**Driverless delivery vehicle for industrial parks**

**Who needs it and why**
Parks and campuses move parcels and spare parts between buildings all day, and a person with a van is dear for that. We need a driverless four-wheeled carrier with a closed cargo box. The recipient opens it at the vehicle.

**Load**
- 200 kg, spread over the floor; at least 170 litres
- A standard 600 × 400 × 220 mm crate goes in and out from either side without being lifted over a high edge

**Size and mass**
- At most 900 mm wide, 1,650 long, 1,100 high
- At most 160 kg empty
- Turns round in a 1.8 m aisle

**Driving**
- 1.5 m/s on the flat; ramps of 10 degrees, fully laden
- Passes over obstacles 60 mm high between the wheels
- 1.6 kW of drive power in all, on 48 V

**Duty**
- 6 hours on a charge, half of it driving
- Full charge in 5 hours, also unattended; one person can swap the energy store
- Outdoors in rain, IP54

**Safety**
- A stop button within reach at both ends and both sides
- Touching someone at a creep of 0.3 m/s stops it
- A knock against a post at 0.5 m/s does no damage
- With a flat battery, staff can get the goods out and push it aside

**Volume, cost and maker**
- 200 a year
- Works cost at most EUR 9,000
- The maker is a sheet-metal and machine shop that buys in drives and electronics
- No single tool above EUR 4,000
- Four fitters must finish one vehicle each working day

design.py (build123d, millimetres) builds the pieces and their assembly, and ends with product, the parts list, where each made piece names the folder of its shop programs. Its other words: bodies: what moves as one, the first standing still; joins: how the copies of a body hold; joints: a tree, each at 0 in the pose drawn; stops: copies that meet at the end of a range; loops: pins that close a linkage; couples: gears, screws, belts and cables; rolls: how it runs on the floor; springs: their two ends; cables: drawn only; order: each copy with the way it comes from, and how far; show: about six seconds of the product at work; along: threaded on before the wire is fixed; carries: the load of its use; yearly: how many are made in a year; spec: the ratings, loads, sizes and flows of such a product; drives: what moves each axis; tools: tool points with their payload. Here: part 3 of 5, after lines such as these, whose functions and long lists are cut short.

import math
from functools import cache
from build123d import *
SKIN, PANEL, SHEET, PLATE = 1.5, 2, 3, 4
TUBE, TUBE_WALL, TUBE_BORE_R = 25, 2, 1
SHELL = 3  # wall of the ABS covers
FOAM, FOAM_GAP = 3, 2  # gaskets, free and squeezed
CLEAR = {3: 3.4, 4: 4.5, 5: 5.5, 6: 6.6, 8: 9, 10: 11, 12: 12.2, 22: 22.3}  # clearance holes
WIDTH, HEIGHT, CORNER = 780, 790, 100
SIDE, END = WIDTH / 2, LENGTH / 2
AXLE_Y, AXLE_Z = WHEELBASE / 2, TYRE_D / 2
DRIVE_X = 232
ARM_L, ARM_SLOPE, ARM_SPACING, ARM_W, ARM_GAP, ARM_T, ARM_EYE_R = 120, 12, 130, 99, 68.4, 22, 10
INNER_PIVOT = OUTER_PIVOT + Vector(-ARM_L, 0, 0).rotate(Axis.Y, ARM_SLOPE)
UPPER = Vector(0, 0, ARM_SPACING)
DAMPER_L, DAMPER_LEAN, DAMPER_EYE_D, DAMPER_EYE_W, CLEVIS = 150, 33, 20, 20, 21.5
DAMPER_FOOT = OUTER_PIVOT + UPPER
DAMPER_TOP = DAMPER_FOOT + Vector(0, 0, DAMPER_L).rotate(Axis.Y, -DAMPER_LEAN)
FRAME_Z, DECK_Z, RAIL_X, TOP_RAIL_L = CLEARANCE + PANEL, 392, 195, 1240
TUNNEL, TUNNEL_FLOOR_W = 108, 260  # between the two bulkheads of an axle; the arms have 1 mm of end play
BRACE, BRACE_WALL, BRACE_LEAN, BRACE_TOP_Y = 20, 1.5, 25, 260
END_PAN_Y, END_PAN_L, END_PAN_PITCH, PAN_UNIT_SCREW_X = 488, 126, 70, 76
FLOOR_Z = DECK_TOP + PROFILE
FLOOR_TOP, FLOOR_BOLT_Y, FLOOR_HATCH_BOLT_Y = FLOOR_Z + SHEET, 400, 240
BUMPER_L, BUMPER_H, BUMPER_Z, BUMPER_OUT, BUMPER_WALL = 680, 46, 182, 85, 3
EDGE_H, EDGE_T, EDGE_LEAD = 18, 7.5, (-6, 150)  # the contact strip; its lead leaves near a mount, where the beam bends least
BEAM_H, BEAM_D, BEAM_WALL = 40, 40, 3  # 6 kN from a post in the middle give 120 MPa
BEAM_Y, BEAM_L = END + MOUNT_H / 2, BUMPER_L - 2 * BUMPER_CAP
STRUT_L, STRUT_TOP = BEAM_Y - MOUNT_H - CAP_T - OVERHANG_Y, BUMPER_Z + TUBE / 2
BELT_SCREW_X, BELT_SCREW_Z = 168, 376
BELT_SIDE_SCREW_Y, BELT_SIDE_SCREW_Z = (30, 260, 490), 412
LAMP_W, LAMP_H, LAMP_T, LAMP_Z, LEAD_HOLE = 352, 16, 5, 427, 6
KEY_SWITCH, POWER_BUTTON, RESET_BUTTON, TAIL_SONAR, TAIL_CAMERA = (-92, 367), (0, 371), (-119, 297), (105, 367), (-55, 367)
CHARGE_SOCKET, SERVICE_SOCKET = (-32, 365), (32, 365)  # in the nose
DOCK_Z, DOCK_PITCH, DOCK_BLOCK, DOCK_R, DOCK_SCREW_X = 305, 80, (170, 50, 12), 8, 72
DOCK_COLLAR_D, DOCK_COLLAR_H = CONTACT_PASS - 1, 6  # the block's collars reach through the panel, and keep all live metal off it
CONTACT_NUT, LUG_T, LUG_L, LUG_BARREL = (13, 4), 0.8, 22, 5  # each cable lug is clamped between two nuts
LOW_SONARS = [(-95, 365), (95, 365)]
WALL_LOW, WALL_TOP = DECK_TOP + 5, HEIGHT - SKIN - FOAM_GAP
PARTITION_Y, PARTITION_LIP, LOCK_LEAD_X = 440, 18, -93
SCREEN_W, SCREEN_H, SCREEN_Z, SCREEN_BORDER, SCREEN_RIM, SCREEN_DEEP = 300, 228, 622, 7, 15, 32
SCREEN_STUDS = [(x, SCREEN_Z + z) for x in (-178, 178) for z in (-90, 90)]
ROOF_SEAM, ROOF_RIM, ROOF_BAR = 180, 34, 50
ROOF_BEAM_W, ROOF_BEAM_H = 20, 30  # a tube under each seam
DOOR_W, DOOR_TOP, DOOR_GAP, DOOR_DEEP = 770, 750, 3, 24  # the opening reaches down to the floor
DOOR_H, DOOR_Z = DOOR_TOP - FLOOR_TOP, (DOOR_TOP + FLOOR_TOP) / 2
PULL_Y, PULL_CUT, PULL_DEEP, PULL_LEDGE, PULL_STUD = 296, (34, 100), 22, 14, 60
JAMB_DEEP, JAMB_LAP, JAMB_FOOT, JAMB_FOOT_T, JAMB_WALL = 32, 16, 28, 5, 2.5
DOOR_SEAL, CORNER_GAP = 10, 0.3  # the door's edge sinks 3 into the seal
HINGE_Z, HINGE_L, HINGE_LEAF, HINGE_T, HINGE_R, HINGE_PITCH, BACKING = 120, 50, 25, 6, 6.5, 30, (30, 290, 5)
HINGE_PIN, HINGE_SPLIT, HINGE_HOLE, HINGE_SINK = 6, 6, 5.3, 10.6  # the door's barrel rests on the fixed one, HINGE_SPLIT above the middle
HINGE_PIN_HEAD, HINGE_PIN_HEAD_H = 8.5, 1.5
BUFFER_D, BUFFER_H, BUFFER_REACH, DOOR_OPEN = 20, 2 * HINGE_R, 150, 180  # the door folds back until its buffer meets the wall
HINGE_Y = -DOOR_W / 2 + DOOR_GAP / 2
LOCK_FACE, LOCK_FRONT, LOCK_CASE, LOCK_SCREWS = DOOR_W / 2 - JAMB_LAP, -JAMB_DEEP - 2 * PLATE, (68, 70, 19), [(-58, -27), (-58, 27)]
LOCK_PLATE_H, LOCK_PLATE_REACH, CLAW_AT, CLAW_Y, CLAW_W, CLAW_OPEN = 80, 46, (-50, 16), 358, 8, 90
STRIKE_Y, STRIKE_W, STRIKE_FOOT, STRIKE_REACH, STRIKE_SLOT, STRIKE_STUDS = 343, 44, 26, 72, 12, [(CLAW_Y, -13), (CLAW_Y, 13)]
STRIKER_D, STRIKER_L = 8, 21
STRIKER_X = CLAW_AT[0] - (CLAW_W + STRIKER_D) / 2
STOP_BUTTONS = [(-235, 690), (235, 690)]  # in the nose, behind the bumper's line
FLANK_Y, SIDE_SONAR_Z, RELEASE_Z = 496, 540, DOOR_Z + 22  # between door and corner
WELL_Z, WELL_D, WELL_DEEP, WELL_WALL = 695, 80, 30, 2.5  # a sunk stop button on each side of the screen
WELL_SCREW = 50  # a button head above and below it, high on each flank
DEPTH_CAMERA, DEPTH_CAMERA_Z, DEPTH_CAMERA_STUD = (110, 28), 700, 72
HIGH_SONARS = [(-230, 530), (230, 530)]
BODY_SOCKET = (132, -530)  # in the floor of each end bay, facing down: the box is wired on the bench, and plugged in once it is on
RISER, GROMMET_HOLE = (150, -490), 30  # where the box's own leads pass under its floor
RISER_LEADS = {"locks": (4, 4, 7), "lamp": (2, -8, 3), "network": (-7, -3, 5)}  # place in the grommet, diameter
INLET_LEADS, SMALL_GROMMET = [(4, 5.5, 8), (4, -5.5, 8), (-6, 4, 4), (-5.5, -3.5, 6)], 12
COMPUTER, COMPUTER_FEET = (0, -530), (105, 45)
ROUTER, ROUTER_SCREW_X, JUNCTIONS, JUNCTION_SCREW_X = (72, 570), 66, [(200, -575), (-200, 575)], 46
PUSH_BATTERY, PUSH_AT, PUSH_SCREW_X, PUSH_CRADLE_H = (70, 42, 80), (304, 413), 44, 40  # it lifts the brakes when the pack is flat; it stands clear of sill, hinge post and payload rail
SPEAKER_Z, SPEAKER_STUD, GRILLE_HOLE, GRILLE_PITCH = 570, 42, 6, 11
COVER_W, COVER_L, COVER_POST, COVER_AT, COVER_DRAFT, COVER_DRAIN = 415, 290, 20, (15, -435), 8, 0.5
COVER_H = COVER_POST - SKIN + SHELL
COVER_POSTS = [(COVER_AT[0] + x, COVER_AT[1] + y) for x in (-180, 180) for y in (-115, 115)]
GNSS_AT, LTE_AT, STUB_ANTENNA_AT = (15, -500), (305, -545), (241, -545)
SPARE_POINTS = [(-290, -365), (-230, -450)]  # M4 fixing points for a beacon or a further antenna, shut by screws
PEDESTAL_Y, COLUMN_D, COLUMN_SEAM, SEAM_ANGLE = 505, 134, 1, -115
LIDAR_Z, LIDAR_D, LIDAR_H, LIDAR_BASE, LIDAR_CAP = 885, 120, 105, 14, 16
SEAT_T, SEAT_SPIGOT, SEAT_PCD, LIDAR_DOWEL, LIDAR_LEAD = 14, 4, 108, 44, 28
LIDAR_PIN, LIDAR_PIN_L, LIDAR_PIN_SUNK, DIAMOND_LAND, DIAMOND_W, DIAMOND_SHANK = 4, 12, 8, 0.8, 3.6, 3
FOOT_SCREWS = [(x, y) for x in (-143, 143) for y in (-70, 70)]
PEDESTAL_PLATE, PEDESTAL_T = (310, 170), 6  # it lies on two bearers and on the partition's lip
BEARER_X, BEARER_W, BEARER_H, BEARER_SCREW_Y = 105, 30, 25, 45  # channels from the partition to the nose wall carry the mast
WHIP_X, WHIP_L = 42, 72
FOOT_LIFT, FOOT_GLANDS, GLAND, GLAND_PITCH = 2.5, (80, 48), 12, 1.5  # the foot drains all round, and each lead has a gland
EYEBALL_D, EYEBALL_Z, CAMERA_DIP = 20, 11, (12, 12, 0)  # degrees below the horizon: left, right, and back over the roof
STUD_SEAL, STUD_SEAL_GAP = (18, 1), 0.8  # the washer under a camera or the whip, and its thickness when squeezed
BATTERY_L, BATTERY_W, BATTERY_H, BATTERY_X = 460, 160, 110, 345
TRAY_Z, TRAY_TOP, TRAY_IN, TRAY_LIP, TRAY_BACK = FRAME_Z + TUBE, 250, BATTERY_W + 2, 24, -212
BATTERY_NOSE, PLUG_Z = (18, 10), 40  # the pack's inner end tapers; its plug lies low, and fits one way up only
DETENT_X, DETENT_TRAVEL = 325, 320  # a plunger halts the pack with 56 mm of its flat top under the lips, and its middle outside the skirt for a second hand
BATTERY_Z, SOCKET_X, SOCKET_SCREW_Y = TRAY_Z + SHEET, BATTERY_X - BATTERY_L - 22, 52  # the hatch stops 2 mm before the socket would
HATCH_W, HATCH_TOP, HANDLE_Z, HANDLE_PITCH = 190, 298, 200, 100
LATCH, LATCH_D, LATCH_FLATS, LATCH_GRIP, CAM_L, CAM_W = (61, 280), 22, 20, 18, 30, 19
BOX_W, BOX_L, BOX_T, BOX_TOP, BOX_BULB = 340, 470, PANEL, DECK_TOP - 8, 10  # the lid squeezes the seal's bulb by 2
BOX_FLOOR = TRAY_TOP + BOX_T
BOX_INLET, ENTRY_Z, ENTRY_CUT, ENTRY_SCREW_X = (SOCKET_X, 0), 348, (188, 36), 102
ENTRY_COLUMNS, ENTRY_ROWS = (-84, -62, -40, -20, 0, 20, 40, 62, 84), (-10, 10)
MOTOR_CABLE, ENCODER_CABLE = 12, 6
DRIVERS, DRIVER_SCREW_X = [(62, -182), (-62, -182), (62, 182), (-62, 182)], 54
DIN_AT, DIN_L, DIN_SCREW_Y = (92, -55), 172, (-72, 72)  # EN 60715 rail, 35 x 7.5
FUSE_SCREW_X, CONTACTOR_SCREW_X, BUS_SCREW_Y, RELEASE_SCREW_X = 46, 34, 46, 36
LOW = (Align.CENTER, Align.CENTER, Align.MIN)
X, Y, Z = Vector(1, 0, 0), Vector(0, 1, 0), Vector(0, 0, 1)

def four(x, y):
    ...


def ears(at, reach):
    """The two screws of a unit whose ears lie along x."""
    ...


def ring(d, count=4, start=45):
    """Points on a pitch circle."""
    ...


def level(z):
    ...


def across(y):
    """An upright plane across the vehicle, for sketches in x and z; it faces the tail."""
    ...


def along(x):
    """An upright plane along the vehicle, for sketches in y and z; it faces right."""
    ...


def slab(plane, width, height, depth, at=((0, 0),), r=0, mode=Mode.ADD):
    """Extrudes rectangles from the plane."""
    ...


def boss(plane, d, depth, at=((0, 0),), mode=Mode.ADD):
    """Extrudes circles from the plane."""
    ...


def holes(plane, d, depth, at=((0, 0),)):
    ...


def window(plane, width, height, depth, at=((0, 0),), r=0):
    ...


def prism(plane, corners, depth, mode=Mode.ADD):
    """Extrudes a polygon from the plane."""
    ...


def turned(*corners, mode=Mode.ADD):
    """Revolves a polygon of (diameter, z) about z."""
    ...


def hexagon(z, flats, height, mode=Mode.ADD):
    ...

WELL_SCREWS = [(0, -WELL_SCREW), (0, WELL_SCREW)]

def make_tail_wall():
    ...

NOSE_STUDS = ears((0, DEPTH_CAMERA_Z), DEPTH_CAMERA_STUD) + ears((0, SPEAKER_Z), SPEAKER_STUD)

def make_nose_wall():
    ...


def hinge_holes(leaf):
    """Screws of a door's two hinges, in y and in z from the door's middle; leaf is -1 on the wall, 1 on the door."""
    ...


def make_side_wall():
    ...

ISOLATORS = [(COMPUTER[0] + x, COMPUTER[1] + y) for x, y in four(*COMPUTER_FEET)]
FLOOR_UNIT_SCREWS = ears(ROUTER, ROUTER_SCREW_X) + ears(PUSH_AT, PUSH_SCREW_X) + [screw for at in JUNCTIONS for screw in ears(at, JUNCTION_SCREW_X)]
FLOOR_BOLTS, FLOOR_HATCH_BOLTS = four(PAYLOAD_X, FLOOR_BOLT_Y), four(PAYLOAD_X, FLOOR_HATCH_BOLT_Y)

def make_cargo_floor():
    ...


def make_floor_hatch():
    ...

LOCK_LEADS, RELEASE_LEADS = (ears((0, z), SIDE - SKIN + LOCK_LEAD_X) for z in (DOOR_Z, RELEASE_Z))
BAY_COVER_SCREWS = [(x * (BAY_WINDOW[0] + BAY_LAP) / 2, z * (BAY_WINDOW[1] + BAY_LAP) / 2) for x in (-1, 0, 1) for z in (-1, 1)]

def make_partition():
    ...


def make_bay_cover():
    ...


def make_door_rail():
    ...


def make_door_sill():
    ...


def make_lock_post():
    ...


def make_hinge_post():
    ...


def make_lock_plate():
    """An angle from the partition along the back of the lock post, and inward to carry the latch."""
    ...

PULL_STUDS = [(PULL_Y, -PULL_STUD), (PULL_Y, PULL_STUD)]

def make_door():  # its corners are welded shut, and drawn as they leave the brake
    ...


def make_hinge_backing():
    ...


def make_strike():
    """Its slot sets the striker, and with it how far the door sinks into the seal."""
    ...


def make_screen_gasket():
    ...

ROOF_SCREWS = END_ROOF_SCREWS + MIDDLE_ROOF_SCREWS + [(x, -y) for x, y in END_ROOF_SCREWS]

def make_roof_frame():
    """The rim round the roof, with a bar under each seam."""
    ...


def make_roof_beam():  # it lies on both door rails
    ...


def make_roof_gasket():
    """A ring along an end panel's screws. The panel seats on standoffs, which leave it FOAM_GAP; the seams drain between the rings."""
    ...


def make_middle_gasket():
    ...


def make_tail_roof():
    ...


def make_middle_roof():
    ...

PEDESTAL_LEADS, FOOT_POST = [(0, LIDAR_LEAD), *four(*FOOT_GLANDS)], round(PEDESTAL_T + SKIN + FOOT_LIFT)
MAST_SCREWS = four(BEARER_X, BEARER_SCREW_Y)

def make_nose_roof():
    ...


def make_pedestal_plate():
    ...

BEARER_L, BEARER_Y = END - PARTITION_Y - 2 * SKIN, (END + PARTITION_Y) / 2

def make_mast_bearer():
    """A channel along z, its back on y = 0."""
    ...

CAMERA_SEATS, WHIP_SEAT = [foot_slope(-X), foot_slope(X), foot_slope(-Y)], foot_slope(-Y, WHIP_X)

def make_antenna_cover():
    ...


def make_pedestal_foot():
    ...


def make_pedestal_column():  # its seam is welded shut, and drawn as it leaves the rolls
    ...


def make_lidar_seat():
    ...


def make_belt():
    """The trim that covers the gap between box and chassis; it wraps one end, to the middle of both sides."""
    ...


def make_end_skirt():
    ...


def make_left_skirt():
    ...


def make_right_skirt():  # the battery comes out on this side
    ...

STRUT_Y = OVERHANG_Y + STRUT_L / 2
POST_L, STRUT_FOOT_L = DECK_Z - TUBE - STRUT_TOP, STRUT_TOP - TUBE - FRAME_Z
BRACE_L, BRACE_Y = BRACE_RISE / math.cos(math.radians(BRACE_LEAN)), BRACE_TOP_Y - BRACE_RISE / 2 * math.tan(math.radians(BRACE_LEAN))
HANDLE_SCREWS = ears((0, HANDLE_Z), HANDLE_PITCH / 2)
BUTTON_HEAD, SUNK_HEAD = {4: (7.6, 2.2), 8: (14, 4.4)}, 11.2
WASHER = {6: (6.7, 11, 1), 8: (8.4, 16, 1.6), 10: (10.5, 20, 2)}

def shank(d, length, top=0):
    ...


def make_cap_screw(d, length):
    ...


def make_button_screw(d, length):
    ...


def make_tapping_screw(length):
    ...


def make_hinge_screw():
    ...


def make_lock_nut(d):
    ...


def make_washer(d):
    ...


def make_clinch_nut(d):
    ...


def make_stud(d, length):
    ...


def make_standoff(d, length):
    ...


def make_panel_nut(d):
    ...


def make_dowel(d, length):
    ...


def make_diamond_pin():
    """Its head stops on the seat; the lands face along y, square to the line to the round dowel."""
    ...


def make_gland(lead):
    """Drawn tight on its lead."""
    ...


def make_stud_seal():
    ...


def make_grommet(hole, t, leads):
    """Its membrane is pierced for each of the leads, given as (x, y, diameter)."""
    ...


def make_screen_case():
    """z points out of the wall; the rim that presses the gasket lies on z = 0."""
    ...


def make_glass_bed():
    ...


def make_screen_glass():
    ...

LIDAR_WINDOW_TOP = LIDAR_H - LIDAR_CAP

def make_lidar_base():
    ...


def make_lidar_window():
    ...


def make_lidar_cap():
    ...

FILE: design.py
def make_lidar_rotor():
    low, high = LIDAR_BASE + 4.1, LIDAR_WINDOW_TOP - 6.1
    with BuildPart() as rotor:
        boss(level(low), 104, 5)
        slab(level(low), 76, 50, high - low, r=4)
        boss(across(0), 30, 36, ears((0, (low + high) / 2 + 2), 19))  # emitter and receiver lenses
        holes(level(low), 16.06, high - low)
    return rotor.part


def barrel(d, length, bore=0):
    """The threaded barrel of a part that a nut holds in a panel."""
    boss(Plane.XY, d, -length)
    if bore:
        holes(level(-length), bore, 4)


def make_camera():
    """The base of an eyeball camera; the eye is clamped in it at any angle."""
    with BuildPart() as camera:
        slab(Plane.XY, 40, 30, 6.5, r=4)
        fillet(camera.edges().group_by(Axis.Z)[-1], 2)
        with Locations((0, 0, EYEBALL_Z)):
            Sphere(EYEBALL_D / 2, mode=Mode.SUBTRACT)
        barrel(12, 10)
    return camera.part


def make_camera_eye():
    """It looks along z."""
    r = EYEBALL_D / 2
    with BuildPart() as eye:
        Sphere(r)
        turned((0, 0), (11, 0), (11, r + 1.5), (9, r + 1.5), (8, r + 0.5), (0, r + 0.5))
    return eye.part


def make_tail_camera():
    with BuildPart() as camera:
        turned((0, 0), (16, 0), (14, 2.5), (9, 2.5), (5, 3.5), (0, 3.5))
        barrel(12, 22)
    return camera.part


def make_stub_antenna():
    with BuildPart() as antenna:
        boss(Plane.XY, 24, 30)
        fillet(antenna.edges().group_by(Axis.Z)[-1], 6)
        barrel(12, 10)
    return antenna.part


def make_whip_antenna():
    """Its stud is square to the foot's slope; the hinged whip stands upright."""
    upright = Plane((0, 0, 10), z_dir=(0, WHIP_SEAT.y_dir.Z, WHIP_SEAT.z_dir.Z))
    with BuildPart() as whip:
        boss(Plane.XY, 15, 5)
        barrel(12, 10)
        boss(Plane.XY, 9, 10)
        with Locations((0, 0, 10)):
            Sphere(5.5)
        with Locations(upright):
            Cone(4.5, 3, WHIP_L, align=LOW)
    return whip.part


def make_gnss_antenna():
    with BuildPart() as antenna:
        turned((0, 0), (70, 0), (70, 9), (60, 15), (0, 15))
        barrel(12, 10)
    return antenna.part


def make_lte_antenna():
    with BuildPart() as antenna:
        slab(Plane.XY, 64, 70, 30, r=6)
        slab(level(30), 48, 54, 16, r=6)
        fillet(antenna.edges().group_by(Axis.Z)[-1], 3)
        barrel(12, 10)
    return antenna.part


def make_depth_camera():
    with BuildPart() as camera:
        slab(Plane.XY, *DEPTH_CAMERA, SKIN + 2, r=8)
        slab(Plane.XY, 2 * DEPTH_CAMERA_STUD + 16, 40, -SHEET, r=4)
        slab(Plane.XY, DEPTH_CAMERA[0] + 10, 34, -30, r=6)
        holes(Plane.XY, CLEAR[4], -SHEET, ears((0, 0), DEPTH_CAMERA_STUD))
        holes(level(SKIN + 2), 14, -1, [(-38, 0), (0, 0), (38, 0)])
    return camera.part


def make_sonar():
    with BuildPart() as sonar:
        turned((0, 2.5), (16, 2.5), (17, 3), (24, 3), (27, 0), (0, 0))
        barrel(22, 26)
    return sonar.part


def make_light_strip():
    with BuildPart() as lamp:
        slab(Plane.XY, LAMP_W, LAMP_H, LAMP_T, r=5)
        fillet(lamp.edges().group_by(Axis.Z)[-1], 2)
        boss(Plane.XY, LEAD_HOLE - 0.4, -LAMP_T)  # a moulded sleeve takes its lead through belt and wall
    return lamp.part


def make_contact_strip():
    with BuildPart() as strip:
        slab(level(0.2 - BEAM_L / 2), EDGE_T, EDGE_H, BEAM_L - 0.4, [(BEAM_D + EDGE_T / 2, 0)], r=1)
        boss(along(BEAM_D + 1), 6, -6, [EDGE_LEAD])  # its lead comes out here
    return strip.part


# ---------------------------------------------------------------- switches, sockets, door and battery fittings

KEY_BLOCKS = {"pack": -10, "drives": 0, "brakes": 10}  # the key's three contact blocks


def make_key_switch():
    with BuildPart() as switch:
        turned((0, 7), (18, 7), (18, 5), (28, 5), (29, 8), (33, 8), (36, 0), (0, 0))
        window(level(7), 2, 10, -4)
        barrel(22, 13)
    return switch.part


def make_contact_block():
    with BuildPart() as block:
        slab(level(-13), 30, 30, -6, r=2)
        slab(level(-19), 9.7, 30, -28, ears((0, 0), 5))
        slab(level(-19), 4, 20, -28)
    return block.part


def make_key_contacts():
    with BuildPart() as block:
        slab(level(-13), 30, 30, -6, r=2)
        slab(level(-19), 9.7, 30, -28, [(x, 0) for x in KEY_BLOCKS.values()])
    return block.part


def make_stop_collar():
    with BuildPart() as collar:
        turned((0, 11), (27, 11), (29.5, 10), (29.5, 1), (60, 1), (60, 0), (0, 0))
        barrel(22, 13)
    return collar.part


def make_stop_mushroom():
    with BuildPart() as head:
        boss(level(20), 40, 19)
        fillet(head.edges().group_by(Axis.Z)[-1], 9)
        boss(level(11), 18, 9)
    return head.part


def make_stop_well():
    """Its flange lies behind the wall; the cone leaves room for a palm, and sheds rain."""
    floor = WELL_D - 12
    with BuildPart() as well:
        slab(Plane.XY, WELL_D + 16, 2 * WELL_SCREW + 16, -SHEET, r=10)
        turned((0, 0), (WELL_D + 2 * WELL_WALL, 0), (floor + 2 * WELL_WALL, -WELL_DEEP - WELL_WALL), (0, -WELL_DEEP - WELL_WALL))
        turned((0, 0), (WELL_D, 0), (floor, -WELL_DEEP), (0, -WELL_DEEP), mode=Mode.SUBTRACT)
        holes(level(-WELL_DEEP), CLEAR[22], -WELL_WALL)
        holes(Plane.XY, CLEAR[4], -SHEET, WELL_SCREWS)
    return well.part


def make_release_lock():
    """Its key pulls the latch's release lever by a cable, with no power."""
    with BuildPart() as lock:
        turned((0, 3), (24, 3), (27, 0), (0, 0))
        window(level(3), 2, 9, -8)
        barrel(22, 34)
    return lock.part


def make_power_button():
    with BuildPart() as button:
        turned((0, 0.6), (23, 0.6), (23, 1.4), (22, 1.4), (22, 2.2), (26, 2.2), (28, 0), (0, 0))
        barrel(22, 30)
    return button.part


def make_button_lens():
    with BuildPart() as lens:
        turned((0, 0.6), (23, 0.6), (23, 1.4), (22, 1.4), (22, 2.2), (20, 2.8), (0, 2.8))
    return lens.part


def make_reset_button():
    with BuildPart() as button:
        turned((0, 2), (9, 2), (9, 1.5), (13, 1.5), (14, 0), (0, 0))
        barrel(12, 20)
    return button.part


def make_charge_socket():
    with BuildPart() as socket:
        turned((0, 7), (27, 7), (29, 5), (29, 0), (0, 0))  # with its cap on
        barrel(22, 24)
    return socket.part


def make_contact_lug():
    """Its barrel points along y."""
    with BuildPart() as lug:
        boss(Plane.XY, 14, LUG_T)
        slab(Plane.XY, LUG_BARREL, LUG_L, LUG_T, [(0, LUG_L / 2)])
        boss(across(LUG_L), LUG_BARREL, 10, [(0, LUG_BARREL / 2 + LUG_T / 2)])
        holes(Plane.XY, WASHER[8][0], LUG_T)
    return lug.part


def make_body_socket():
    with BuildPart() as socket:
        turned((0, 3), (15, 3), (15, 12), (20, 12), (20, 2), (28, 2), (28, 0), (0, 0))
        slab(level(3), 2, 2, 9, [(7, 0)])  # key
        barrel(22, 12)
    return socket.part


def make_body_plug():
    with BuildPart() as plug:
        turned((0, 3), (14.9, 3), (14.9, 12), (20, 12), (20, 4), (24, 4), (24, 16), (19, 17), (17, 44), (0, 44))
        window(level(3), 3, 2.2, 9, [(7.4, 0)])
    return plug.part


def hinge_leaf(side, up):
    """Its back lies on z = 0, the pin along y; side is -1 on the wall and 1 on the door, up the sign of y that points upward."""
    inner, end = HINGE_R + 0.3, side * up
    low, high = sorted((up * (HINGE_SPLIT + 0.1 * side), end * HINGE_L / 2))
    with BuildPart() as leaf:
        slab(Plane.XY, HINGE_LEAF - inner, HINGE_L, HINGE_T, [(side * (HINGE_LEAF + inner) / 2, 0)])
        fillet(leaf.edges().filter_by(Axis.Z).sort_by(lambda e: side * e.center().X)[-2:], 3)
        chamfer(leaf.faces().sort_by(Axis.Z)[-1].edges().sort_by(lambda e: side * e.center().X)[1:], 0.6)
        slab(Plane.XY, inner + 0.1, high - low, HINGE_T, [(side * (inner + 0.1) / 2, (low + high) / 2)])
        boss(across(high), 2 * HINGE_R, high - low, [(0, HINGE_R)])
        holes(across(high), HINGE_PIN + 0.04, high - low, [(0, HINGE_R)])
        holes(across(end * HINGE_L / 2), HINGE_PIN_HEAD + 0.2, end * HINGE_PIN_HEAD_H, [(0, HINGE_R)])
        with Locations(*[(side * HINGE_PITCH / 2, s * HINGE_PITCH / 2, HINGE_T) for s in (-1, 1)]):
            CounterSinkHole(HINGE_HOLE / 2, HINGE_SINK / 2, counter_sink_angle=90)
    return leaf.part


def make_fixed_leaf():
    return hinge_leaf(-1, up=1)


def make_door_leaf():
    return hinge_leaf(1, up=1)


def make_right_fixed_leaf():
    return hinge_leaf(-1, up=-1)


def make_right_door_leaf():
    return hinge_leaf(1, up=-1)


def make_hinge_pin():
    """Riveted at both ends."""
    with BuildPart() as pin:
        boss(across(HINGE_L / 2), HINGE_PIN, HINGE_L, [(0, HINGE_R)])
        for end in (-1, 1):
            boss(across(end * HINGE_L / 2), HINGE_PIN_HEAD, end * HINGE_PIN_HEAD_H, [(0, HINGE_R)])
    return pin.part


def make_door_pull():
    """A shut pocket, drawn in the door's frame; the fingers hook behind its ledge."""
    (wide, high), rim, middle = PULL_CUT, 3, PULL_Y + PULL_LEDGE / 2
    with BuildPart() as pull:
        slab(Plane.YZ, wide + PULL_LEDGE + 12, 2 * PULL_STUD + 16, -SHEET, [(middle, 0)], r=6)
        slab(Plane.YZ, wide + PULL_LEDGE - 2, high - 2, -PULL_DEEP - 2, [(middle, 0)], r=5)
        slab(Plane.YZ, wide - 0.4, high - 0.4, SKIN + 0.5, [(PULL_Y, 0)], r=6)
        window(along(SKIN + 0.5), wide - 2 * rim, high - 2 * rim, -PULL_DEEP, [(PULL_Y, 0)], r=3)
        window(along(-SHEET), wide - 2 * rim + PULL_LEDGE, high - 2 * rim, SHEET - PULL_DEEP, [(middle, 0)], r=3)
        holes(Plane.YZ, CLEAR[4], -SHEET, PULL_STUDS)
    return pull.part


def make_door_buffer():
    with BuildPart() as buffer:
        turned((0, 0), (BUFFER_D, 0), (0.84 * BUFFER_D, -BUFFER_H), (0, -BUFFER_H))
    return buffer.part


def make_door_seal():  # four butted lengths, drawn as one ring
    seat = JAMB_WALL - JAMB_DEEP
    with BuildPart() as seal:
        slab(along(seat), DOOR_W - 2, DOOR_H - 2, DOOR_SEAL, r=2)
        window(along(seat), DOOR_W - 2 - 2 * DOOR_SEAL, DOOR_H - 2 - 2 * DOOR_SEAL, DOOR_SEAL)
    return seal.part


CLAW_L, CLAW_T, CLAW_PIN = 26, 6, 4

def make_lock_case():
    """Drawn in the door's frame; a flared notch leads the striker in."""
    long, high, thick = LOCK_CASE
    back, root, mouth = STRIKER_X - STRIKER_D / 2 - 1.5, STRIKER_D / 2 + 1.5, STRIKER_D / 2 + 5
    pocket, top = LOCK_FRONT - CLAW_AT[0] + CLAW_W / 2, CLAW_AT[1] + CLAW_W / 2
    with BuildPart() as case:
        slab(across(LOCK_FACE), long, high, thick, [(LOCK_FRONT - long / 2, 0)], r=4)
        prism(across(LOCK_FACE), [(back, -root), (CLAW_AT[0], -root), (LOCK_FRONT, -mouth), (LOCK_FRONT, mouth), (CLAW_AT[0], root), (back, root)], thick, Mode.SUBTRACT)
        window(across(CLAW_Y + CLAW_T / 2 + 0.1), pocket, CLAW_L + CLAW_W, CLAW_T + 0.2, [(LOCK_FRONT - pocket / 2, top - (CLAW_L + CLAW_W) / 2)])
        boss(across(LOCK_FACE), CLAW_PIN, thick, [CLAW_AT])
        holes(across(LOCK_FACE), CLEAR[5], thick, LOCK_SCREWS)
    return case.part


def make_lock_claw():  # only the prong that holds the striker is drawn
    face = across(CLAW_Y + CLAW_T / 2)
    with BuildPart() as claw:
        slab(face, CLAW_W, CLAW_L, CLAW_T, [(CLAW_AT[0], CLAW_AT[1] - CLAW_L / 2)])
        boss(face, CLAW_W - 0.2, CLAW_T, [CLAW_AT])
        holes(face, CLAW_PIN + 0.06, CLAW_T, [CLAW_AT])
    return claw.part


def make_striker():
    with BuildPart() as striker:
        hexagon(0, 13, 2.5)
        boss(Plane.XY, STRIKER_D, STRIKER_L)
        shank(6, 12)
    return striker.part


BATTERY_RUNNER, BATTERY_PLUG, SOCKET_H = 7, (14, 44, 22), 76
SOCKET_FACE, BOOT_WALL, BOOT_RIM = 20, 3, 8


def make_battery():
    """Its origin lies under the middle of its outer end; the plug is on the inner one."""
    (long, taper), half, notch = BATTERY_NOSE, BATTERY_W / 2, DETENT_X - BATTERY_X - DETENT_TRAVEL
    with BuildPart() as battery:
        slab(Plane.YZ, BATTERY_W, BATTERY_H - BATTERY_RUNNER, -BATTERY_L, [(0, (BATTERY_H + BATTERY_RUNNER) / 2)], r=6)
        slab(Plane.YZ, 16, BATTERY_RUNNER, -BATTERY_L, ears((0, BATTERY_RUNNER / 2), 62))
        for plane, low, high in ((level(BATTERY_H), -half, half), (across(-half), 0, BATTERY_H)):
            prism(plane, [(0, low), (0, high), (long - BATTERY_L, high), (-BATTERY_L, high - taper), (-BATTERY_L, low + taper), (long - BATTERY_L, low)], -BATTERY_W, Mode.INTERSECT)
        prism(across(15), [(notch - 6, BATTERY_RUNNER), (notch - 3, BATTERY_RUNNER + 3), (notch + 3, BATTERY_RUNNER + 3), (notch + 6, BATTERY_RUNNER)], 30, Mode.SUBTRACT)
        slab(along(-BATTERY_L), *BATTERY_PLUG[1:], -BATTERY_PLUG[0], [(0, PLUG_Z)], r=4)
        chamfer(battery.faces().sort_by(Axis.X)[0].edges(), 1.5)
        holes(Plane.YZ, 5, -14, [(y, z - BATTERY_Z) for y, z in HANDLE_SCREWS])
    return battery.part


def make_battery_socket():
    deep, *plug = BATTERY_PLUG
    with BuildPart() as socket:
        slab(Plane.XY, 2 * SOCKET_FACE, 2 * SOCKET_SCREW_Y + 16, 5, r=3)
        slab(Plane.XY, 2 * SOCKET_FACE, 72, SOCKET_H, r=3)
        window(along(SOCKET_FACE), *(size + 2 * BOOT_WALL for size in plug), -deep - 1, [(0, PLUG_Z)], r=4 + BOOT_WALL)
        window(along(SOCKET_FACE), *(size + 2 * BOOT_RIM for size in plug), -2, [(0, PLUG_Z)], r=4 + BOOT_RIM)
        holes(Plane.XY, CLEAR[5], 5, [(0, -SOCKET_SCREW_Y), (0, SOCKET_SCREW_Y)])
    return socket.part


def make_socket_boot():
    """The socket's contacts float in it. It grips the plug all round, and its rim presses on the pack."""
    deep, *plug = BATTERY_PLUG
    with BuildPart() as boot:
        slab(along(SOCKET_FACE - 2), *(size + 2 * BOOT_WALL for size in plug), 1 - deep, [(0, PLUG_Z)], r=4 + BOOT_WALL)
        slab(along(SOCKET_FACE - 2), *(size + 2 * BOOT_RIM for size in plug), 4.8, [(0, PLUG_Z)], r=4 + BOOT_RIM)
        window(along(0), *(size - 0.6 for size in plug), 2 * SOCKET_FACE, [(0, PLUG_Z)], r=3.7)
        chamfer(boot.faces().sort_by(Axis.X)[-1].inner_wires()[0].edges(), 2)
    return boot.part


def make_battery_detent():
    """Its pin is drawn pressed in by the pack. It stands between the runners, and so bars a pack that is upside down."""
    with BuildPart() as plunger:
        turned((0, -22), (10, -22), (10, 0), (4.5, 0), (4.5, 0.8), (2.5, 2), (0, 2))
        hexagon(-22, 3, 4, Mode.SUBTRACT)
    return plunger.part


HANDLE_H, HANDLE_SEAT = 32, 20


def make_handle():
    with BuildPart() as handle:
        slab(Plane.XY, HANDLE_PITCH + 18, 18, HANDLE_H, r=8)
        window(across(9), HANDLE_PITCH - 18, 2 * (HANDLE_H - 8), 18, r=8)
        holes(Plane.XY, CLEAR[5], HANDLE_H, ears((0, 0), HANDLE_PITCH / 2))
        holes(level(HANDLE_SEAT), 10, HANDLE_H, ears((0, 0), HANDLE_PITCH / 2))
    return handle.part


def make_latch_barrel():
    with BuildPart() as body:
        boss(Plane.XY, LATCH_D, -LATCH_GRIP)
        slab(Plane.XY, LATCH_FLATS, LATCH_FLATS, -LATCH_GRIP, mode=Mode.INTERSECT)
        turned((0, 0), (28, 0), (26, 4), (0, 4))
        holes(level(4), 14.1, -LATCH_GRIP - 4)
        holes(level(4), 17.1, -3)
    return body.part


CAM_AT, SPINDLE = -LATCH_GRIP - 0.1, 8


def make_latch_plug():
    with BuildPart() as plug:
        turned((0, 4), (17, 4), (17, 1.05), (14, 1.05), (14, CAM_AT), (0, CAM_AT))
        slab(level(CAM_AT), SPINDLE, SPINDLE, 0.1 - PLATE)
        window(level(4), 6.5, 1.6, -8)
        holes(level(CAM_AT - PLATE), 6, 12)
    return plug.part


def make_latch_cam():
    with BuildPart() as cam:
        slab(level(CAM_AT), CAM_L + CAM_W / 2, CAM_W, -PLATE, [(CAM_L / 2 - CAM_W / 4, 0)], r=5)
        window(level(CAM_AT), SPINDLE + 0.05, SPINDLE + 0.05, -PLATE)
    return cam.part


# ---------------------------------------------------------------- bought electronics

def unit(long, wide, high, reach):
    """A unit's case on a foot with an ear at each end."""
    slab(Plane.XY, 2 * reach + 12, wide, SHEET, r=3)
    slab(Plane.XY, long, wide, high, r=2)
    holes(Plane.XY, CLEAR[4], SHEET, ears((0, 0), reach))


DRIVER_TOP, FUSE_TOP, CONTACTOR_TOP, BUS_TOP, MODULE_TOP, UNIT_TOP, COMPUTER_TOP = 40, 42, 58, 36, 56, 32, 60
DRIVER_PORTS = {"motor": (0, -8), "encoder": (0, 14), "supply": (0, -28), "bus in": (-32, -28), "bus out": (32, -28)}


def make_servo_driver():
    with BuildPart() as driver:
        unit(96, 76, DRIVER_TOP - 8, DRIVER_SCREW_X)
        slab(level(DRIVER_TOP - 8), 24, 12, 8, DRIVER_PORTS.values())
        window(level(DRIVER_TOP - 8), 3, 44, -6, [(s * x, 10) for s in (-1, 1) for x in (20, 27, 34, 41)])
    return driver.part


def make_fuse_box():
    with BuildPart() as fuses:
        unit(80, 36, FUSE_TOP - 10, FUSE_SCREW_X)
        boss(Plane.XY, 12, FUSE_TOP, ears((0, 0), 30))
        slab(Plane.XY, 5, 18, FUSE_TOP, [(x, 0) for x in (-12, 0, 12)])
    return fuses.part


def make_contactor():
    with BuildPart() as contactor:
        unit(40, 30, 10, CONTACTOR_SCREW_X)
        boss(Plane.XY, 54, CONTACTOR_TOP - 10)
        boss(Plane.XY, 12, CONTACTOR_TOP, ears((0, 0), 15))
    return contactor.part


def make_bus_block():
    with BuildPart() as block:
        unit(80, 44, BUS_TOP - 6, BUS_SCREW_Y)
        slab(Plane.XY, 76, 12, BUS_TOP, [(0, -11), (0, 11)])
    return block.part


DIN_H, DIN_W = 7.5, 35


def make_din_rail():
    with BuildPart() as rail:
        half = [(13.5, 0), (13.5, DIN_H - 1), (DIN_W / 2, DIN_H - 1), (DIN_W / 2, DIN_H), (12.5, DIN_H), (12.5, 1)]
        prism(across(DIN_L / 2), half + [(-x, z) for x, z in half[::-1]], DIN_L)
        holes(Plane.XY, CLEAR[4], 1, [(0, y) for y in DIN_SCREW_Y])
    return rail.part


MODULES = {"24 V": (-59, 52), "relay": (-9, 45), "12 V": (50, 70)}  # place on the rail, width


def make_din_module(wide):
    with BuildPart() as module:
        slab(level(DIN_H - 4), 90, wide, MODULE_TOP - DIN_H - 10, r=1)
        slab(level(DIN_H), 46, wide, MODULE_TOP - DIN_H, r=1)
        window(level(DIN_H - 1), DIN_W, wide, 1)
        window(Plane.XY, DIN_W - 1, wide, DIN_H)
        window(Plane.XY, 1.5, wide, 26, [(DIN_W / 2 + 2.25, 0)])  # frees the latch
        window(level(DIN_H), 1, wide, 26 - DIN_H, [(DIN_W / 2 - 0.5, 0)])
    return module.part


ENTRY_T = 8


def make_entry_plate():  # a membrane closes each hole round its cable, and is left out
    with BuildPart() as plate:
        slab(Plane.XY, 2 * ENTRY_SCREW_X + 12, ENTRY_CUT[1] + 12, ENTRY_T, r=6)
        slab(Plane.XY, ENTRY_CUT[0] - 0.5, ENTRY_CUT[1] - 0.5, -BOX_T, r=3)
        holes(level(-BOX_T), 9, ENTRY_T + BOX_T, [(x, z) for x in ENTRY_COLUMNS for z in ENTRY_ROWS])
        holes(level(-BOX_T), MOTOR_CABLE + 0.5, ENTRY_T + BOX_T, ears((0, ENTRY_ROWS[1]), ENTRY_COLUMNS[-2]))
        holes(Plane.XY, CLEAR[4], ENTRY_T, ears((0, 0), ENTRY_SCREW_X))
    return plate.part


def make_box_seal():  # its hollow bulb is drawn solid
    with BuildPart() as seal:
        slab(level(BOX_TOP - 6), BOX_W + 6, BOX_L + 6, 6 + BOX_BULB, r=2)
        window(level(BOX_TOP - 6), BOX_W - 2 * BOX_T - 6, BOX_L - 2 * BOX_T - 6, 6 + BOX_BULB)
        with BuildSketch(level(BOX_TOP)):
            Rectangle(BOX_W, BOX_L)
            Rectangle(BOX_W - 2 * BOX_T, BOX_L - 2 * BOX_T, mode=Mode.SUBTRACT)
        extrude(amount=-6, mode=Mode.SUBTRACT)
    return seal.part


def make_brake_resistor():
    with BuildPart() as resistor:
        unit(136, 44, 24, PAN_UNIT_SCREW_X)
        window(level(24), 136, 3, -3, [(0, y) for y in (-14, -7, 7, 14)])
    return resistor.part


def make_charge_relay():
    with BuildPart() as relay:
        unit(136, 60, UNIT_TOP, PAN_UNIT_SCREW_X)
    return relay.part


def make_release_module():
    with BuildPart() as module:
        unit(60, 34, UNIT_TOP, RELEASE_SCREW_X)
    return module.part


def make_junction():
    with BuildPart() as block:
        unit(80, 44, UNIT_TOP, JUNCTION_SCREW_X)
        window(level(UNIT_TOP), 1, 44, -6, [(x, 0) for x in (-24, -8, 8, 24)])
    return block.part


def make_router():
    with BuildPart() as router:
        unit(120, 76, UNIT_TOP, ROUTER_SCREW_X)
    return router.part


PUSH_BEADS = ears((0, PUSH_CRADLE_H - 6), PUSH_BATTERY[1] / 2 + 0.9)  # in y and z; they reach 0.6 into the battery's sides


def make_push_cradle():
    """The push battery snaps into it from above; a bead on each of two sprung tongues holds it, until it is pulled firmly."""
    wide, long = (size + 0.4 for size in PUSH_BATTERY[:2])
    with BuildPart() as cradle:
        unit(wide + 2 * SHEET, long + 2 * SHEET, PUSH_CRADLE_H, PUSH_SCREW_X)
        window(level(SHEET), wide, long, PUSH_CRADLE_H)
        window(across(long), 2, 2 * (PUSH_CRADLE_H - 8), 2 * long, ears((0, PUSH_CRADLE_H), 16))  # frees the tongues
        boss(along(-12), 3, 24, PUSH_BEADS)
    return cradle.part


def make_push_battery():
    """The plug on its top fits the service socket."""
    wide, long, high = PUSH_BATTERY
    with BuildPart() as pack:
        slab(Plane.XY, wide, long, high, r=4)
        boss(level(high), 24, 18)
        holes(along(-12.5), 3.4, 25, [(y, z - SHEET) for y, z in PUSH_BEADS])
    return pack.part


def make_speaker():
    with BuildPart() as speaker:
        slab(Plane.XY, 96, 66, SHEET, r=12)
        turned((0, SHEET), (62, SHEET), (36, 20), (36, UNIT_TOP), (0, UNIT_TOP))
        turned((0, 0), (56, 0), (16, 14), (0, 14), mode=Mode.SUBTRACT)
        holes(Plane.XY, CLEAR[4], SHEET, ears((0, 0), SPEAKER_STUD))
    return speaker.part


def make_computer():
    with BuildPart() as computer:
        slab(Plane.XY, 2 * COMPUTER_FEET[0] + 16, 110, PANEL, r=5)
        slab(Plane.XY, 190, 110, COMPUTER_TOP, r=4)
        window(level(COMPUTER_TOP), 5, 76, -14, [(x, 17) for x in range(-85, 90, 10)])
        holes(Plane.XY, CLEAR[4], PANEL, four(*COMPUTER_FEET))
    return computer.part


ISOLATOR_H = 15


def make_isolator():
    with BuildPart() as mount:
        boss(Plane.XY, 15, ISOLATOR_H)
        boss(level(-10), 4, ISOLATOR_H + 20)
    return mount.part


# ---------------------------------------------------------------- where the copies lie

def facing(plane, points, lift=0):
    """Places on a plane, with z along its normal."""
    return [plane.location * Pos(x, y, lift) for x, y in points]


def backing(plane, points, lift=0):
    """Places on a plane, with z against its normal."""
    return [place * Rot(180, 0, 0) for place in facing(plane, points, lift)]


def behind(place, t):
    """Where the nut of a panel part bears on the back of its panel."""
    return place * Pos(0, 0, -t) * Rot(180, 0, 0)


def each(*lists):
    """Every place of the last list, on every place of the one before."""
    return lists[0] if len(lists) == 1 else [a * b for a in lists[0] for b in each(*lists[1:])]


def flanks(y, z):
    """The same place on the right and on the left wall."""
    return [along(SIDE).location * Pos(y, z), Rot(0, 0, 180) * along(SIDE).location * Pos(-y, z)]


HERE, TURNED = Location(), Rot(0, 0, 180)
ENDS = SIDES = [HERE, TURNED]  # tail and nose; right and left
CORNER_NAMES, CORNER_SIGNS = ["tail right", "tail left", "nose right", "nose left"], [(1, -1), (-1, -1), (1, 1), (-1, 1)]
CORNERS = [Pos(0, e * AXLE_Y, 0) * (HERE if s > 0 else TURNED) for s, e in CORNER_SIGNS]
AXLES = each(CORNERS, [Pos(DRIVE_X, 0, AXLE_Z) * Rot(0, 90, 0)])
DAMPERS = each(CORNERS, [Pos(DAMPER_FOOT) * Rot(0, -DAMPER_LEAN, 0)])
ARMS = each(CORNERS, [Pos(INNER_PIVOT + UPPER * k) * Rot(0, ARM_SLOPE, 0) for k in (0, 1)])
PIN_SIDES = [Rot(90, 0, 0), Rot(-90, 0, 0)]  # z toward -y and +y
OUTER_PINS = each(ARMS, [Pos(ARM_L, 0, 0)])
TOP_PINS = each(CORNERS, [Pos(DAMPER_TOP)])
PIN_L, TOP_PIN_L = 100, 30
BULKHEADS = each(ENDS, [Pos(0, -AXLE_Y, 0)], [Pos(0, -TUNNEL / 2, 0), Pos(0, TUNNEL / 2, 0) * TURNED])
LENGTHWISE = Rot(90, 0, 0)  # a tube's z toward the tail, its y up
STRUTS = each(ENDS, [Pos(x, -STRUT_Y, BUMPER_Z) for x in (-RAIL_X, RAIL_X)])
STRUT_FEET = each(STRUTS, [Pos(0, (STRUT_L - TUBE) / 2, -(TUBE + STRUT_FOOT_L) / 2)])
SIDE_BRACES = each(SIDES, [Pos(RAIL_X, s * BRACE_Y, (FRAME_Z + DECK_Z) / 2) * Rot(0, 0, 90 * s) * Rot(0, BRACE_LEAN, 0) for s in (-1, 1)])
BUMPERS = each(ENDS, [Plane((0, -BEAM_Y, BUMPER_Z), x_dir=-Y, z_dir=-X).location])
BUMPER_CAPS = each(BUMPERS, [Pos(0, 0, BEAM_L / 2), Rot(180, 0, 0) * Pos(0, 0, BEAM_L / 2)])
DOOR_FRAMES = each(SIDES, [Pos(SIDE - SKIN, 0, DOOR_Z)])
DOORS = [DOOR_FRAMES[0] * Rot(180, 0, 0), DOOR_FRAMES[1]]  # the right door is the left one turned over
HINGES = each(DOORS, facing(along(SKIN), [(HINGE_Y, z) for z in (-HINGE_Z, HINGE_Z)]))
HINGE_SCREW_TOP = along(SKIN + HINGE_T + (SUNK_HEAD - HINGE_SINK) / 2)
STRIKERS = each(DOORS, backing(across(STRIKE_Y), [(STRIKER_X, 0)]))
TAIL_FACE, PANEL_FACE = across(-END), across(-END - PANEL)
LOW_PARTS = {name: PANEL_FACE.location * Pos(*at) for name, at in (("key", KEY_SWITCH), ("power", POWER_BUTTON), ("reset", RESET_BUTTON), ("camera", TAIL_CAMERA))}
NOSE_SOCKETS = each([TURNED], facing(PANEL_FACE, [CHARGE_SOCKET, SERVICE_SOCKET]))
DOCK = TURNED * PANEL_FACE.location * Pos(0, DOCK_Z)
DOCK_CONTACTS = each([DOCK], facing(level(DOCK_BLOCK[2]), ears((0, 0), DOCK_PITCH / 2)))
CONTACT_SEATS = [behind(place, DOCK_BLOCK[2] + DOCK_COLLAR_H) for place in DOCK_CONTACTS]
CONTACT_LUGS = each(CONTACT_SEATS, [Pos(0, 0, WASHER[8][2] + CONTACT_NUT[1])])
SONARS = each([TURNED], facing(PANEL_FACE, LOW_SONARS) + facing(TAIL_FACE, HIGH_SONARS)) + flanks(-FLANK_Y, SIDE_SONAR_Z) + flanks(FLANK_Y, SIDE_SONAR_Z) + facing(PANEL_FACE, [TAIL_SONAR])
WELLS, RELEASES = each(flanks(-FLANK_Y, WELL_Z), [Pos(0, 0, -SKIN)]), flanks(-FLANK_Y, RELEASE_Z)
STOPS = each([TURNED], facing(TAIL_FACE, STOP_BUTTONS)) + each(WELLS, [Pos(0, 0, -WELL_DEEP)])
BAY_COVERS = each(ENDS, backing(across(-PARTITION_Y), [(0, SCREEN_Z)]))
SCREEN = across(SKIN + FOAM_GAP - END).location * Pos(0, SCREEN_Z)
DEPTH_CAMERA_PLACE = TURNED * TAIL_FACE.location * Pos(0, DEPTH_CAMERA_Z, -SKIN)
SPEAKER = TURNED * behind(TAIL_FACE.location * Pos(0, SPEAKER_Z), SKIN)
PEDESTAL, LIDAR = Pos(0, PEDESTAL_Y, HEIGHT), Pos(0, PEDESTAL_Y, LIDAR_Z)
FOOT = PEDESTAL * Pos(0, 0, FOOT_LIFT)
*CAMERAS, WHIP = [FOOT * seat.offset(STUD_SEAL_GAP).location for seat in (*CAMERA_SEATS, WHIP_SEAT)]
CAMERA_EYES = [Pos((place * Pos(0, 0, EYEBALL_Z)).position) * Rot(0, 0, heading) * Rot(0, 90 + dip, 0) for place, heading, dip in zip(CAMERAS, (180, 0, 270), CAMERA_DIP)]
ROOF_ANTENNAS = facing(level(HEIGHT), [GNSS_AT, LTE_AT, STUB_ANTENNA_AT])
END_PANS = each(ENDS, [Pos(0, -END_PAN_Y, BUMPER_Z - TUBE / 2 - SKIN)])
BOX_ENDS = each(ENDS, [across(-BOX_L / 2).location * Pos(0, ENTRY_Z)])
BODY_SOCKETS = each(ENDS, backing(level(FLOOR_Z), [BODY_SOCKET]))
DRIVER_PLACES = [Pos(x, y, BOX_FLOOR) * (HERE if y > 0 else TURNED) for x, y in DRIVERS]
HATCH = along(BATTERY_X + SHEET).location
BELT_SIDE_SCREWS = [(s * y, BELT_SIDE_SCREW_Z) for y in BELT_SIDE_SCREW_Y for s in (-1, 1)]
TAIL_UNITS = Pos(*COMPUTER, FLOOR_TOP + ISOLATOR_H)


def belt_nuts(ys):
    return each(SIDES, backing(along(SIDE - SKIN), [(s * y, BELT_SIDE_SCREW_Z) for y in ys for s in (-1, 1)]))


def copies(piece, places):
    return [place * piece for place in places]


if __name__ == "__main__":
    assembly = Compound(children=[
        *copies(make_cargo_floor(), [Pos(0, 0, FLOOR_Z)]),  # Cargo floor
        *copies(make_tail_wall(), [HERE]),  # Tail wall
        *copies(make_nose_wall(), [TURNED]),  # Nose wall
        *copies(make_side_wall(), [Pos(SIDE - SKIN, 0, 0), Pos(-SIDE, 0, 0)]),  # Side wall
        *copies(make_partition(), each(ENDS, [Pos(0, -PARTITION_Y, 0)])),  # Partition
        *copies(make_door_rail(), each(DOOR_FRAMES, [Rot(90, 0, 0) * Pos(0, DOOR_H / 2, 0)])),  # Door rail
        *copies(make_door_sill(), each(DOOR_FRAMES, [Rot(-90, 0, 0) * Pos(0, DOOR_H / 2, 0)])),  # Door sill
        *copies(make_lock_post(), each(DOORS, [Pos(0, DOOR_W / 2, 0)])),  # Lock post
        *copies(make_hinge_post(), each(DOORS, [Rot(180, 0, 0) * Pos(0, DOOR_W / 2, 0)])),  # Hinge post
        *copies(make_lock_plate(), DOORS),  # Lock plate
        *copies(make_roof_frame(), [Pos(0, 0, WALL_TOP - PLATE)]),  # Roof frame
        *copies(make_roof_beam(), each(ENDS, [Pos(0, -ROOF_SEAM, WALL_TOP - PLATE - ROOF_BEAM_H / 2) * Rot(0, 90, 0)])),  # Roof beam
        *copies(make_mast_bearer(), [Pos(x, BEARER_Y, WALL_TOP - PLATE) * Rot(-90, 0, 0) for x in (-BEARER_X, BEARER_X)]),  # Mast bearer
        *copies(make_clinch_nut(5), each([PEDESTAL], backing(level(-SKIN - PEDESTAL_T - SHEET), MAST_SCREWS))),  # Bearer nut
        *copies(make_bay_cover(), BAY_COVERS),  # Bay cover
        *copies(make_clinch_nut(4), each(BAY_COVERS, backing(level(-SKIN), BAY_COVER_SCREWS))),  # Partition nut
        *copies(make_button_screw(4, 8), each(BAY_COVERS, facing(level(SKIN), BAY_COVER_SCREWS))),  # Bay cover screw
        *copies(make_clinch_nut(4), belt_nuts(BELT_SIDE_SCREW_Y[:-1])),  # Side wall nut
        *copies(make_clinch_nut(4), belt_nuts(BELT_SIDE_SCREW_Y[-1:])),  # End wall nut
        *copies(make_stud(4, 16), backing(TAIL_FACE, SCREEN_STUDS) + each([TURNED], backing(TAIL_FACE, NOSE_STUDS))),  # Wall stud
        *copies(make_button_screw(8, 16), facing(level(FLOOR_TOP + WASHER[8][2]), FLOOR_BOLTS)),  # Floor bolt
        *copies(make_washer(8), facing(level(FLOOR_TOP), FLOOR_BOLTS)),  # Floor washer
        *copies(make_floor_hatch(), [Pos(0, 0, FLOOR_TOP)]),  # Floor hatch
        *copies(make_button_screw(8, 16), facing(level(FLOOR_TOP + SHEET), FLOOR_HATCH_BOLTS)),  # Floor hatch bolt
        *copies(make_clinch_nut(4), backing(level(FLOOR_Z), ISOLATORS + FLOOR_UNIT_SCREWS)),  # Floor nut
        *copies(make_standoff(4, PLATE + FOAM_GAP), facing(level(WALL_TOP - PLATE), ROOF_SCREWS)),  # Roof standoff

        *copies(make_door(), DOORS),  # Door
        *copies(make_door_seal(), DOORS),  # Door seal
        *copies(make_hinge_backing(), DOORS),  # Hinge backing
        *copies(make_stud(4, 12), each(DOORS, backing(along(SKIN), STRIKE_STUDS + PULL_STUDS))),  # Door stud
        *copies(make_door_pull(), DOORS),  # Door pull
        *copies(make_lock_nut(4), each(DOORS, backing(along(-SHEET), PULL_STUDS))),  # Pull nut
        *copies(make_strike(), DOORS),  # Strike
        *copies(make_lock_nut(4), each(DOORS, backing(along(-SHEET), STRIKE_STUDS))),  # Strike nut
        *copies(make_striker(), STRIKERS),  # Striker
        *copies(make_lock_nut(6), [behind(place, SHEET) for place in STRIKERS]),  # Striker nut
        *copies(make_door_buffer(), each(DOORS, backing(along(SKIN), [(HINGE_Y + BUFFER_REACH, 0)]))),  # Door buffer
        *copies(make_right_fixed_leaf(), HINGES[:2]),  # Right fixed leaf
        *copies(make_right_door_leaf(), HINGES[:2]),  # Right door leaf
        *copies(make_hinge_pin(), HINGES[:2]),  # Right hinge pin
        *copies(make_fixed_leaf(), HINGES[2:]),  # Fixed leaf
        *copies(make_door_leaf(), HINGES[2:]),  # Door leaf
        *copies(make_hinge_pin(), HINGES[2:]),  # Hinge pin
        *copies(make_hinge_screw(), each(DOORS, facing(HINGE_SCREW_TOP, hinge_holes(-1)))),  # Post screw
        *copies(make_hinge_screw(), each(DOORS, facing(HINGE_SCREW_TOP, hinge_holes(1)))),  # Door screw
        *copies(make_lock_case(), DOORS),  # Lock case
        *copies(make_lock_claw(), DOORS),  # Lock claw
        *copies(make_cap_screw(5, 25), each(DOORS, facing(across(LOCK_FACE - LOCK_CASE[2]), LOCK_SCREWS))),  # Lock screw
        *copies(make_clinch_nut(5), each(DOORS, backing(across(LOCK_FACE + PLATE), LOCK_SCREWS))),  # Lock plate nut
        *copies(make_release_lock(), RELEASES),  # Release lock
        *copies(make_panel_nut(22), [behind(place, SKIN) for place in RELEASES]),  # Release nut

        *copies(make_screen_case(), [SCREEN]),  # Screen case
        *copies(make_screen_glass(), [SCREEN]),  # Screen glass
        *copies(make_glass_bed(), [SCREEN]),  # Glass bed
        *copies(make_screen_gasket(), [SCREEN * Pos(0, 0, FOAM_GAP - FOAM)]),  # Screen gasket
        *copies(make_lock_nut(4), backing(TAIL_FACE, SCREEN_STUDS, -SKIN - FOAM_GAP - SHEET) + each([TURNED], backing(TAIL_FACE, NOSE_STUDS, -SKIN - SHEET))),  # Stud nut
        *copies(make_depth_camera(), [DEPTH_CAMERA_PLACE]),  # Depth camera
        *copies(make_sonar(), SONARS),  # Sonar
        *copies(make_panel_nut(22), [behind(place, t) for place, t in zip(SONARS, (PANEL, PANEL, *6 * [SKIN], PANEL))]),  # Sonar nut
        *copies(make_stop_well(), WELLS),  # Stop well
        *copies(make_button_screw(4, 12), each(WELLS, facing(level(SKIN), WELL_SCREWS))),  # Well screw
        *copies(make_lock_nut(4), each(WELLS, backing(level(-SHEET), WELL_SCREWS))),  # Well nut
        *copies(make_stop_collar(), STOPS),  # Stop collar
        *copies(make_stop_mushroom(), STOPS),  # Stop mushroom
        *copies(make_panel_nut(22), [behind(place, t) for place, t in zip(STOPS, (SKIN, SKIN, WELL_WALL, WELL_WALL))]),  # Stop nut
        *copies(make_contact_block(), STOPS),  # Stop contacts
        *copies(make_isolator(), facing(level(FLOOR_TOP), ISOLATORS)),  # Isolator
        *copies(make_computer(), [TAIL_UNITS]),  # Computer
        *copies(make_lock_nut(4), facing(level(FLOOR_TOP + ISOLATOR_H + PANEL), ISOLATORS)),  # Computer nut
        *copies(make_router(), [Pos(*ROUTER, FLOOR_TOP)]),  # Router
        *copies(make_push_cradle(), [Pos(*PUSH_AT, FLOOR_TOP)]),  # Push cradle
        *copies(make_push_battery(), [Pos(*PUSH_AT, FLOOR_TOP + SHEET)]),  # Push battery
        *copies(make_junction(), facing(level(FLOOR_TOP), JUNCTIONS)),  # Terminal block
        *copies(make_speaker(), [SPEAKER]),  # Speaker
        *copies(make_cap_screw(4, 8), facing(level(FLOOR_TOP + SHEET), FLOOR_UNIT_SCREWS)),  # Bay screw
        *copies(make_grommet(GROMMET_HOLE, SHEET, RISER_LEADS.values()), each(ENDS, [Pos(*RISER, FLOOR_Z)])),  # Riser grommet
        *copies(make_body_socket(), BODY_SOCKETS),  # Body socket
        *copies(make_panel_nut(22), [behind(place, SHEET) for place in BODY_SOCKETS]),  # Socket nut
        *copies(make_body_plug(), BODY_SOCKETS),  # Body plug
        *copies(make_grommet(GROMMET_HOLE, BOX_T, INLET_LEADS), [Pos(*BOX_INLET, TRAY_TOP)]),  # Inlet grommet
        *copies(make_grommet(SMALL_GROMMET, SKIN, [(0, 0, 4)]), each(ENDS, facing(across(-PARTITION_Y), LOCK_LEADS))),  # Partition grommet
        *copies(make_grommet(SMALL_GROMMET, SKIN, [(0, 0, 5)]), each(ENDS, facing(across(-PARTITION_Y), RELEASE_LEADS))),  # Release grommet
        *copies(make_grommet(SMALL_GROMMET, BEAM_WALL, [(0, 0, 3)]), each(BUMPERS, backing(along(BEAM_WALL), [EDGE_LEAD]))),  # Beam grommet
        *copies(make_gland(6), each([PEDESTAL], facing(Plane.XY, PEDESTAL_LEADS[:1]))),  # Lidar gland
        *copies(make_gland(3), each([PEDESTAL], facing(Plane.XY, PEDESTAL_LEADS[1:]))),  # Roof gland

        *copies(make_roof_gasket(), each(ENDS, [Pos(0, 0, WALL_TOP)])),  # Roof gasket
        *copies(make_middle_gasket(), [Pos(0, 0, WALL_TOP)]),  # Middle gasket
        *copies(make_tail_roof(), [Pos(0, 0, HEIGHT - SKIN)]),  # Tail roof
        *copies(make_middle_roof(), [Pos(0, 0, HEIGHT - SKIN)]),  # Middle roof
        *copies(make_nose_roof(), [Pos(0, 0, HEIGHT - SKIN) * TURNED]),  # Nose roof
        *copies(make_button_screw(4, 8), facing(level(HEIGHT), ROOF_SCREWS)),  # Roof screw
        *copies(make_standoff(4, COVER_POST), facing(level(HEIGHT - SKIN), COVER_POSTS)),  # Cover post
        *copies(make_antenna_cover(), [Pos(*COVER_AT, HEIGHT)]),  # Antenna cover
        *copies(make_button_screw(4, 10), facing(level(HEIGHT + COVER_H), COVER_POSTS)),  # Cover screw

        *copies(make_clinch_nut(4), backing(level(HEIGHT - SKIN), SPARE_POINTS)),  # Roof nut
        *copies(make_button_screw(4, 6), facing(level(HEIGHT), SPARE_POINTS)),  # Blanking screw
        *copies(make_gnss_antenna(), ROOF_ANTENNAS[:1]),  # GNSS antenna
        *copies(make_lte_antenna(), ROOF_ANTENNAS[1:2]),  # LTE antenna
        *copies(make_stub_antenna(), ROOF_ANTENNAS[2:]),  # Stub antenna
        *copies(make_panel_nut(12), [behind(place, SKIN) for place in ROOF_ANTENNAS]),  # Antenna nut
        *copies(make_pedestal_plate(), [PEDESTAL * Pos(0, 0, -SKIN - PEDESTAL_T)]),  # Pedestal plate
        *copies(make_cap_screw(5, 16), each([PEDESTAL], facing(Plane.XY, MAST_SCREWS))),  # Mast screw
        *copies(make_standoff(4, FOOT_POST), each([PEDESTAL], facing(level(-SKIN - PEDESTAL_T), FOOT_SCREWS))),  # Foot post
        *copies(make_pedestal_foot(), [FOOT]),  # Pedestal foot
        *copies(make_button_screw(4, 10), each([FOOT], facing(level(SHELL), FOOT_SCREWS))),  # Foot screw
        *copies(make_camera(), CAMERAS),  # Camera
        *copies(make_camera_eye(), CAMERA_EYES),  # Camera eye
        *copies(make_whip_antenna(), [WHIP]),  # Whip antenna
        *copies(make_stud_seal(), each([*CAMERAS, WHIP], [Pos(0, 0, -(STUD_SEAL_GAP + STUD_SEAL[1]) / 2)])),  # Stud seal
        *copies(make_panel_nut(12), [behind(place, SHELL + STUD_SEAL_GAP) for place in (*CAMERAS, WHIP)]),  # Foot nut
        *copies(make_pedestal_column(), [PEDESTAL * Rot(0, 0, SEAM_ANGLE)]),  # Pedestal column
        *copies(make_lidar_seat(), [LIDAR * Pos(0, 0, -SEAT_T)]),  # Lidar seat
        *copies(make_cap_screw(6, 100), each([PEDESTAL], backing(level(-SKIN - PEDESTAL_T - WASHER[6][2]), ring(SEAT_PCD)))),  # Pedestal screw
        *copies(make_washer(6), each([PEDESTAL], backing(level(-SKIN - PEDESTAL_T), ring(SEAT_PCD)))),  # Pedestal seal
        *copies(make_dowel(LIDAR_PIN, LIDAR_PIN_L), [LIDAR * Pos(-LIDAR_DOWEL, 0, -LIDAR_PIN_SUNK)]),  # Lidar dowel
        *copies(make_diamond_pin(), [LIDAR * Pos(LIDAR_DOWEL, 0, 0)]),  # Lidar diamond pin
        *copies(make_lidar_base(), [LIDAR]),  # Lidar base
        *copies(make_lidar_window(), [LIDAR]),  # Lidar window
        *copies(make_lidar_cap(), [LIDAR]),  # Lidar cap
        *copies(make_lidar_rotor(), [LIDAR]),  # Lidar rotor
        *copies(make_cap_screw(6, 25), [behind(LIDAR, SEAT_T + SEAT_SPIGOT)]),  # Lidar screw

        *copies(make_belt(), ENDS),  # Belt
        *copies(make_button_screw(4, 8), each(SIDES, facing(along(SIDE + SKIN), BELT_SIDE_SCREWS))),  # Belt screw
        *copies(make_tapping_screw(13), each(ENDS, facing(TAIL_FACE, ears((0, BELT_SCREW_Z), BELT_SCREW_X), SKIN))),  # Belt end screw
        *copies(make_light_strip(), each(ENDS, facing(TAIL_FACE, [(0, LAMP_Z)], SKIN))),  # Light strip
        *copies(make_end_skirt(), ENDS),  # End skirt
        *copies(make_right_skirt(), [HERE]),  # Right skirt
        *copies(make_left_skirt(), [TURNED]),  # Left skirt
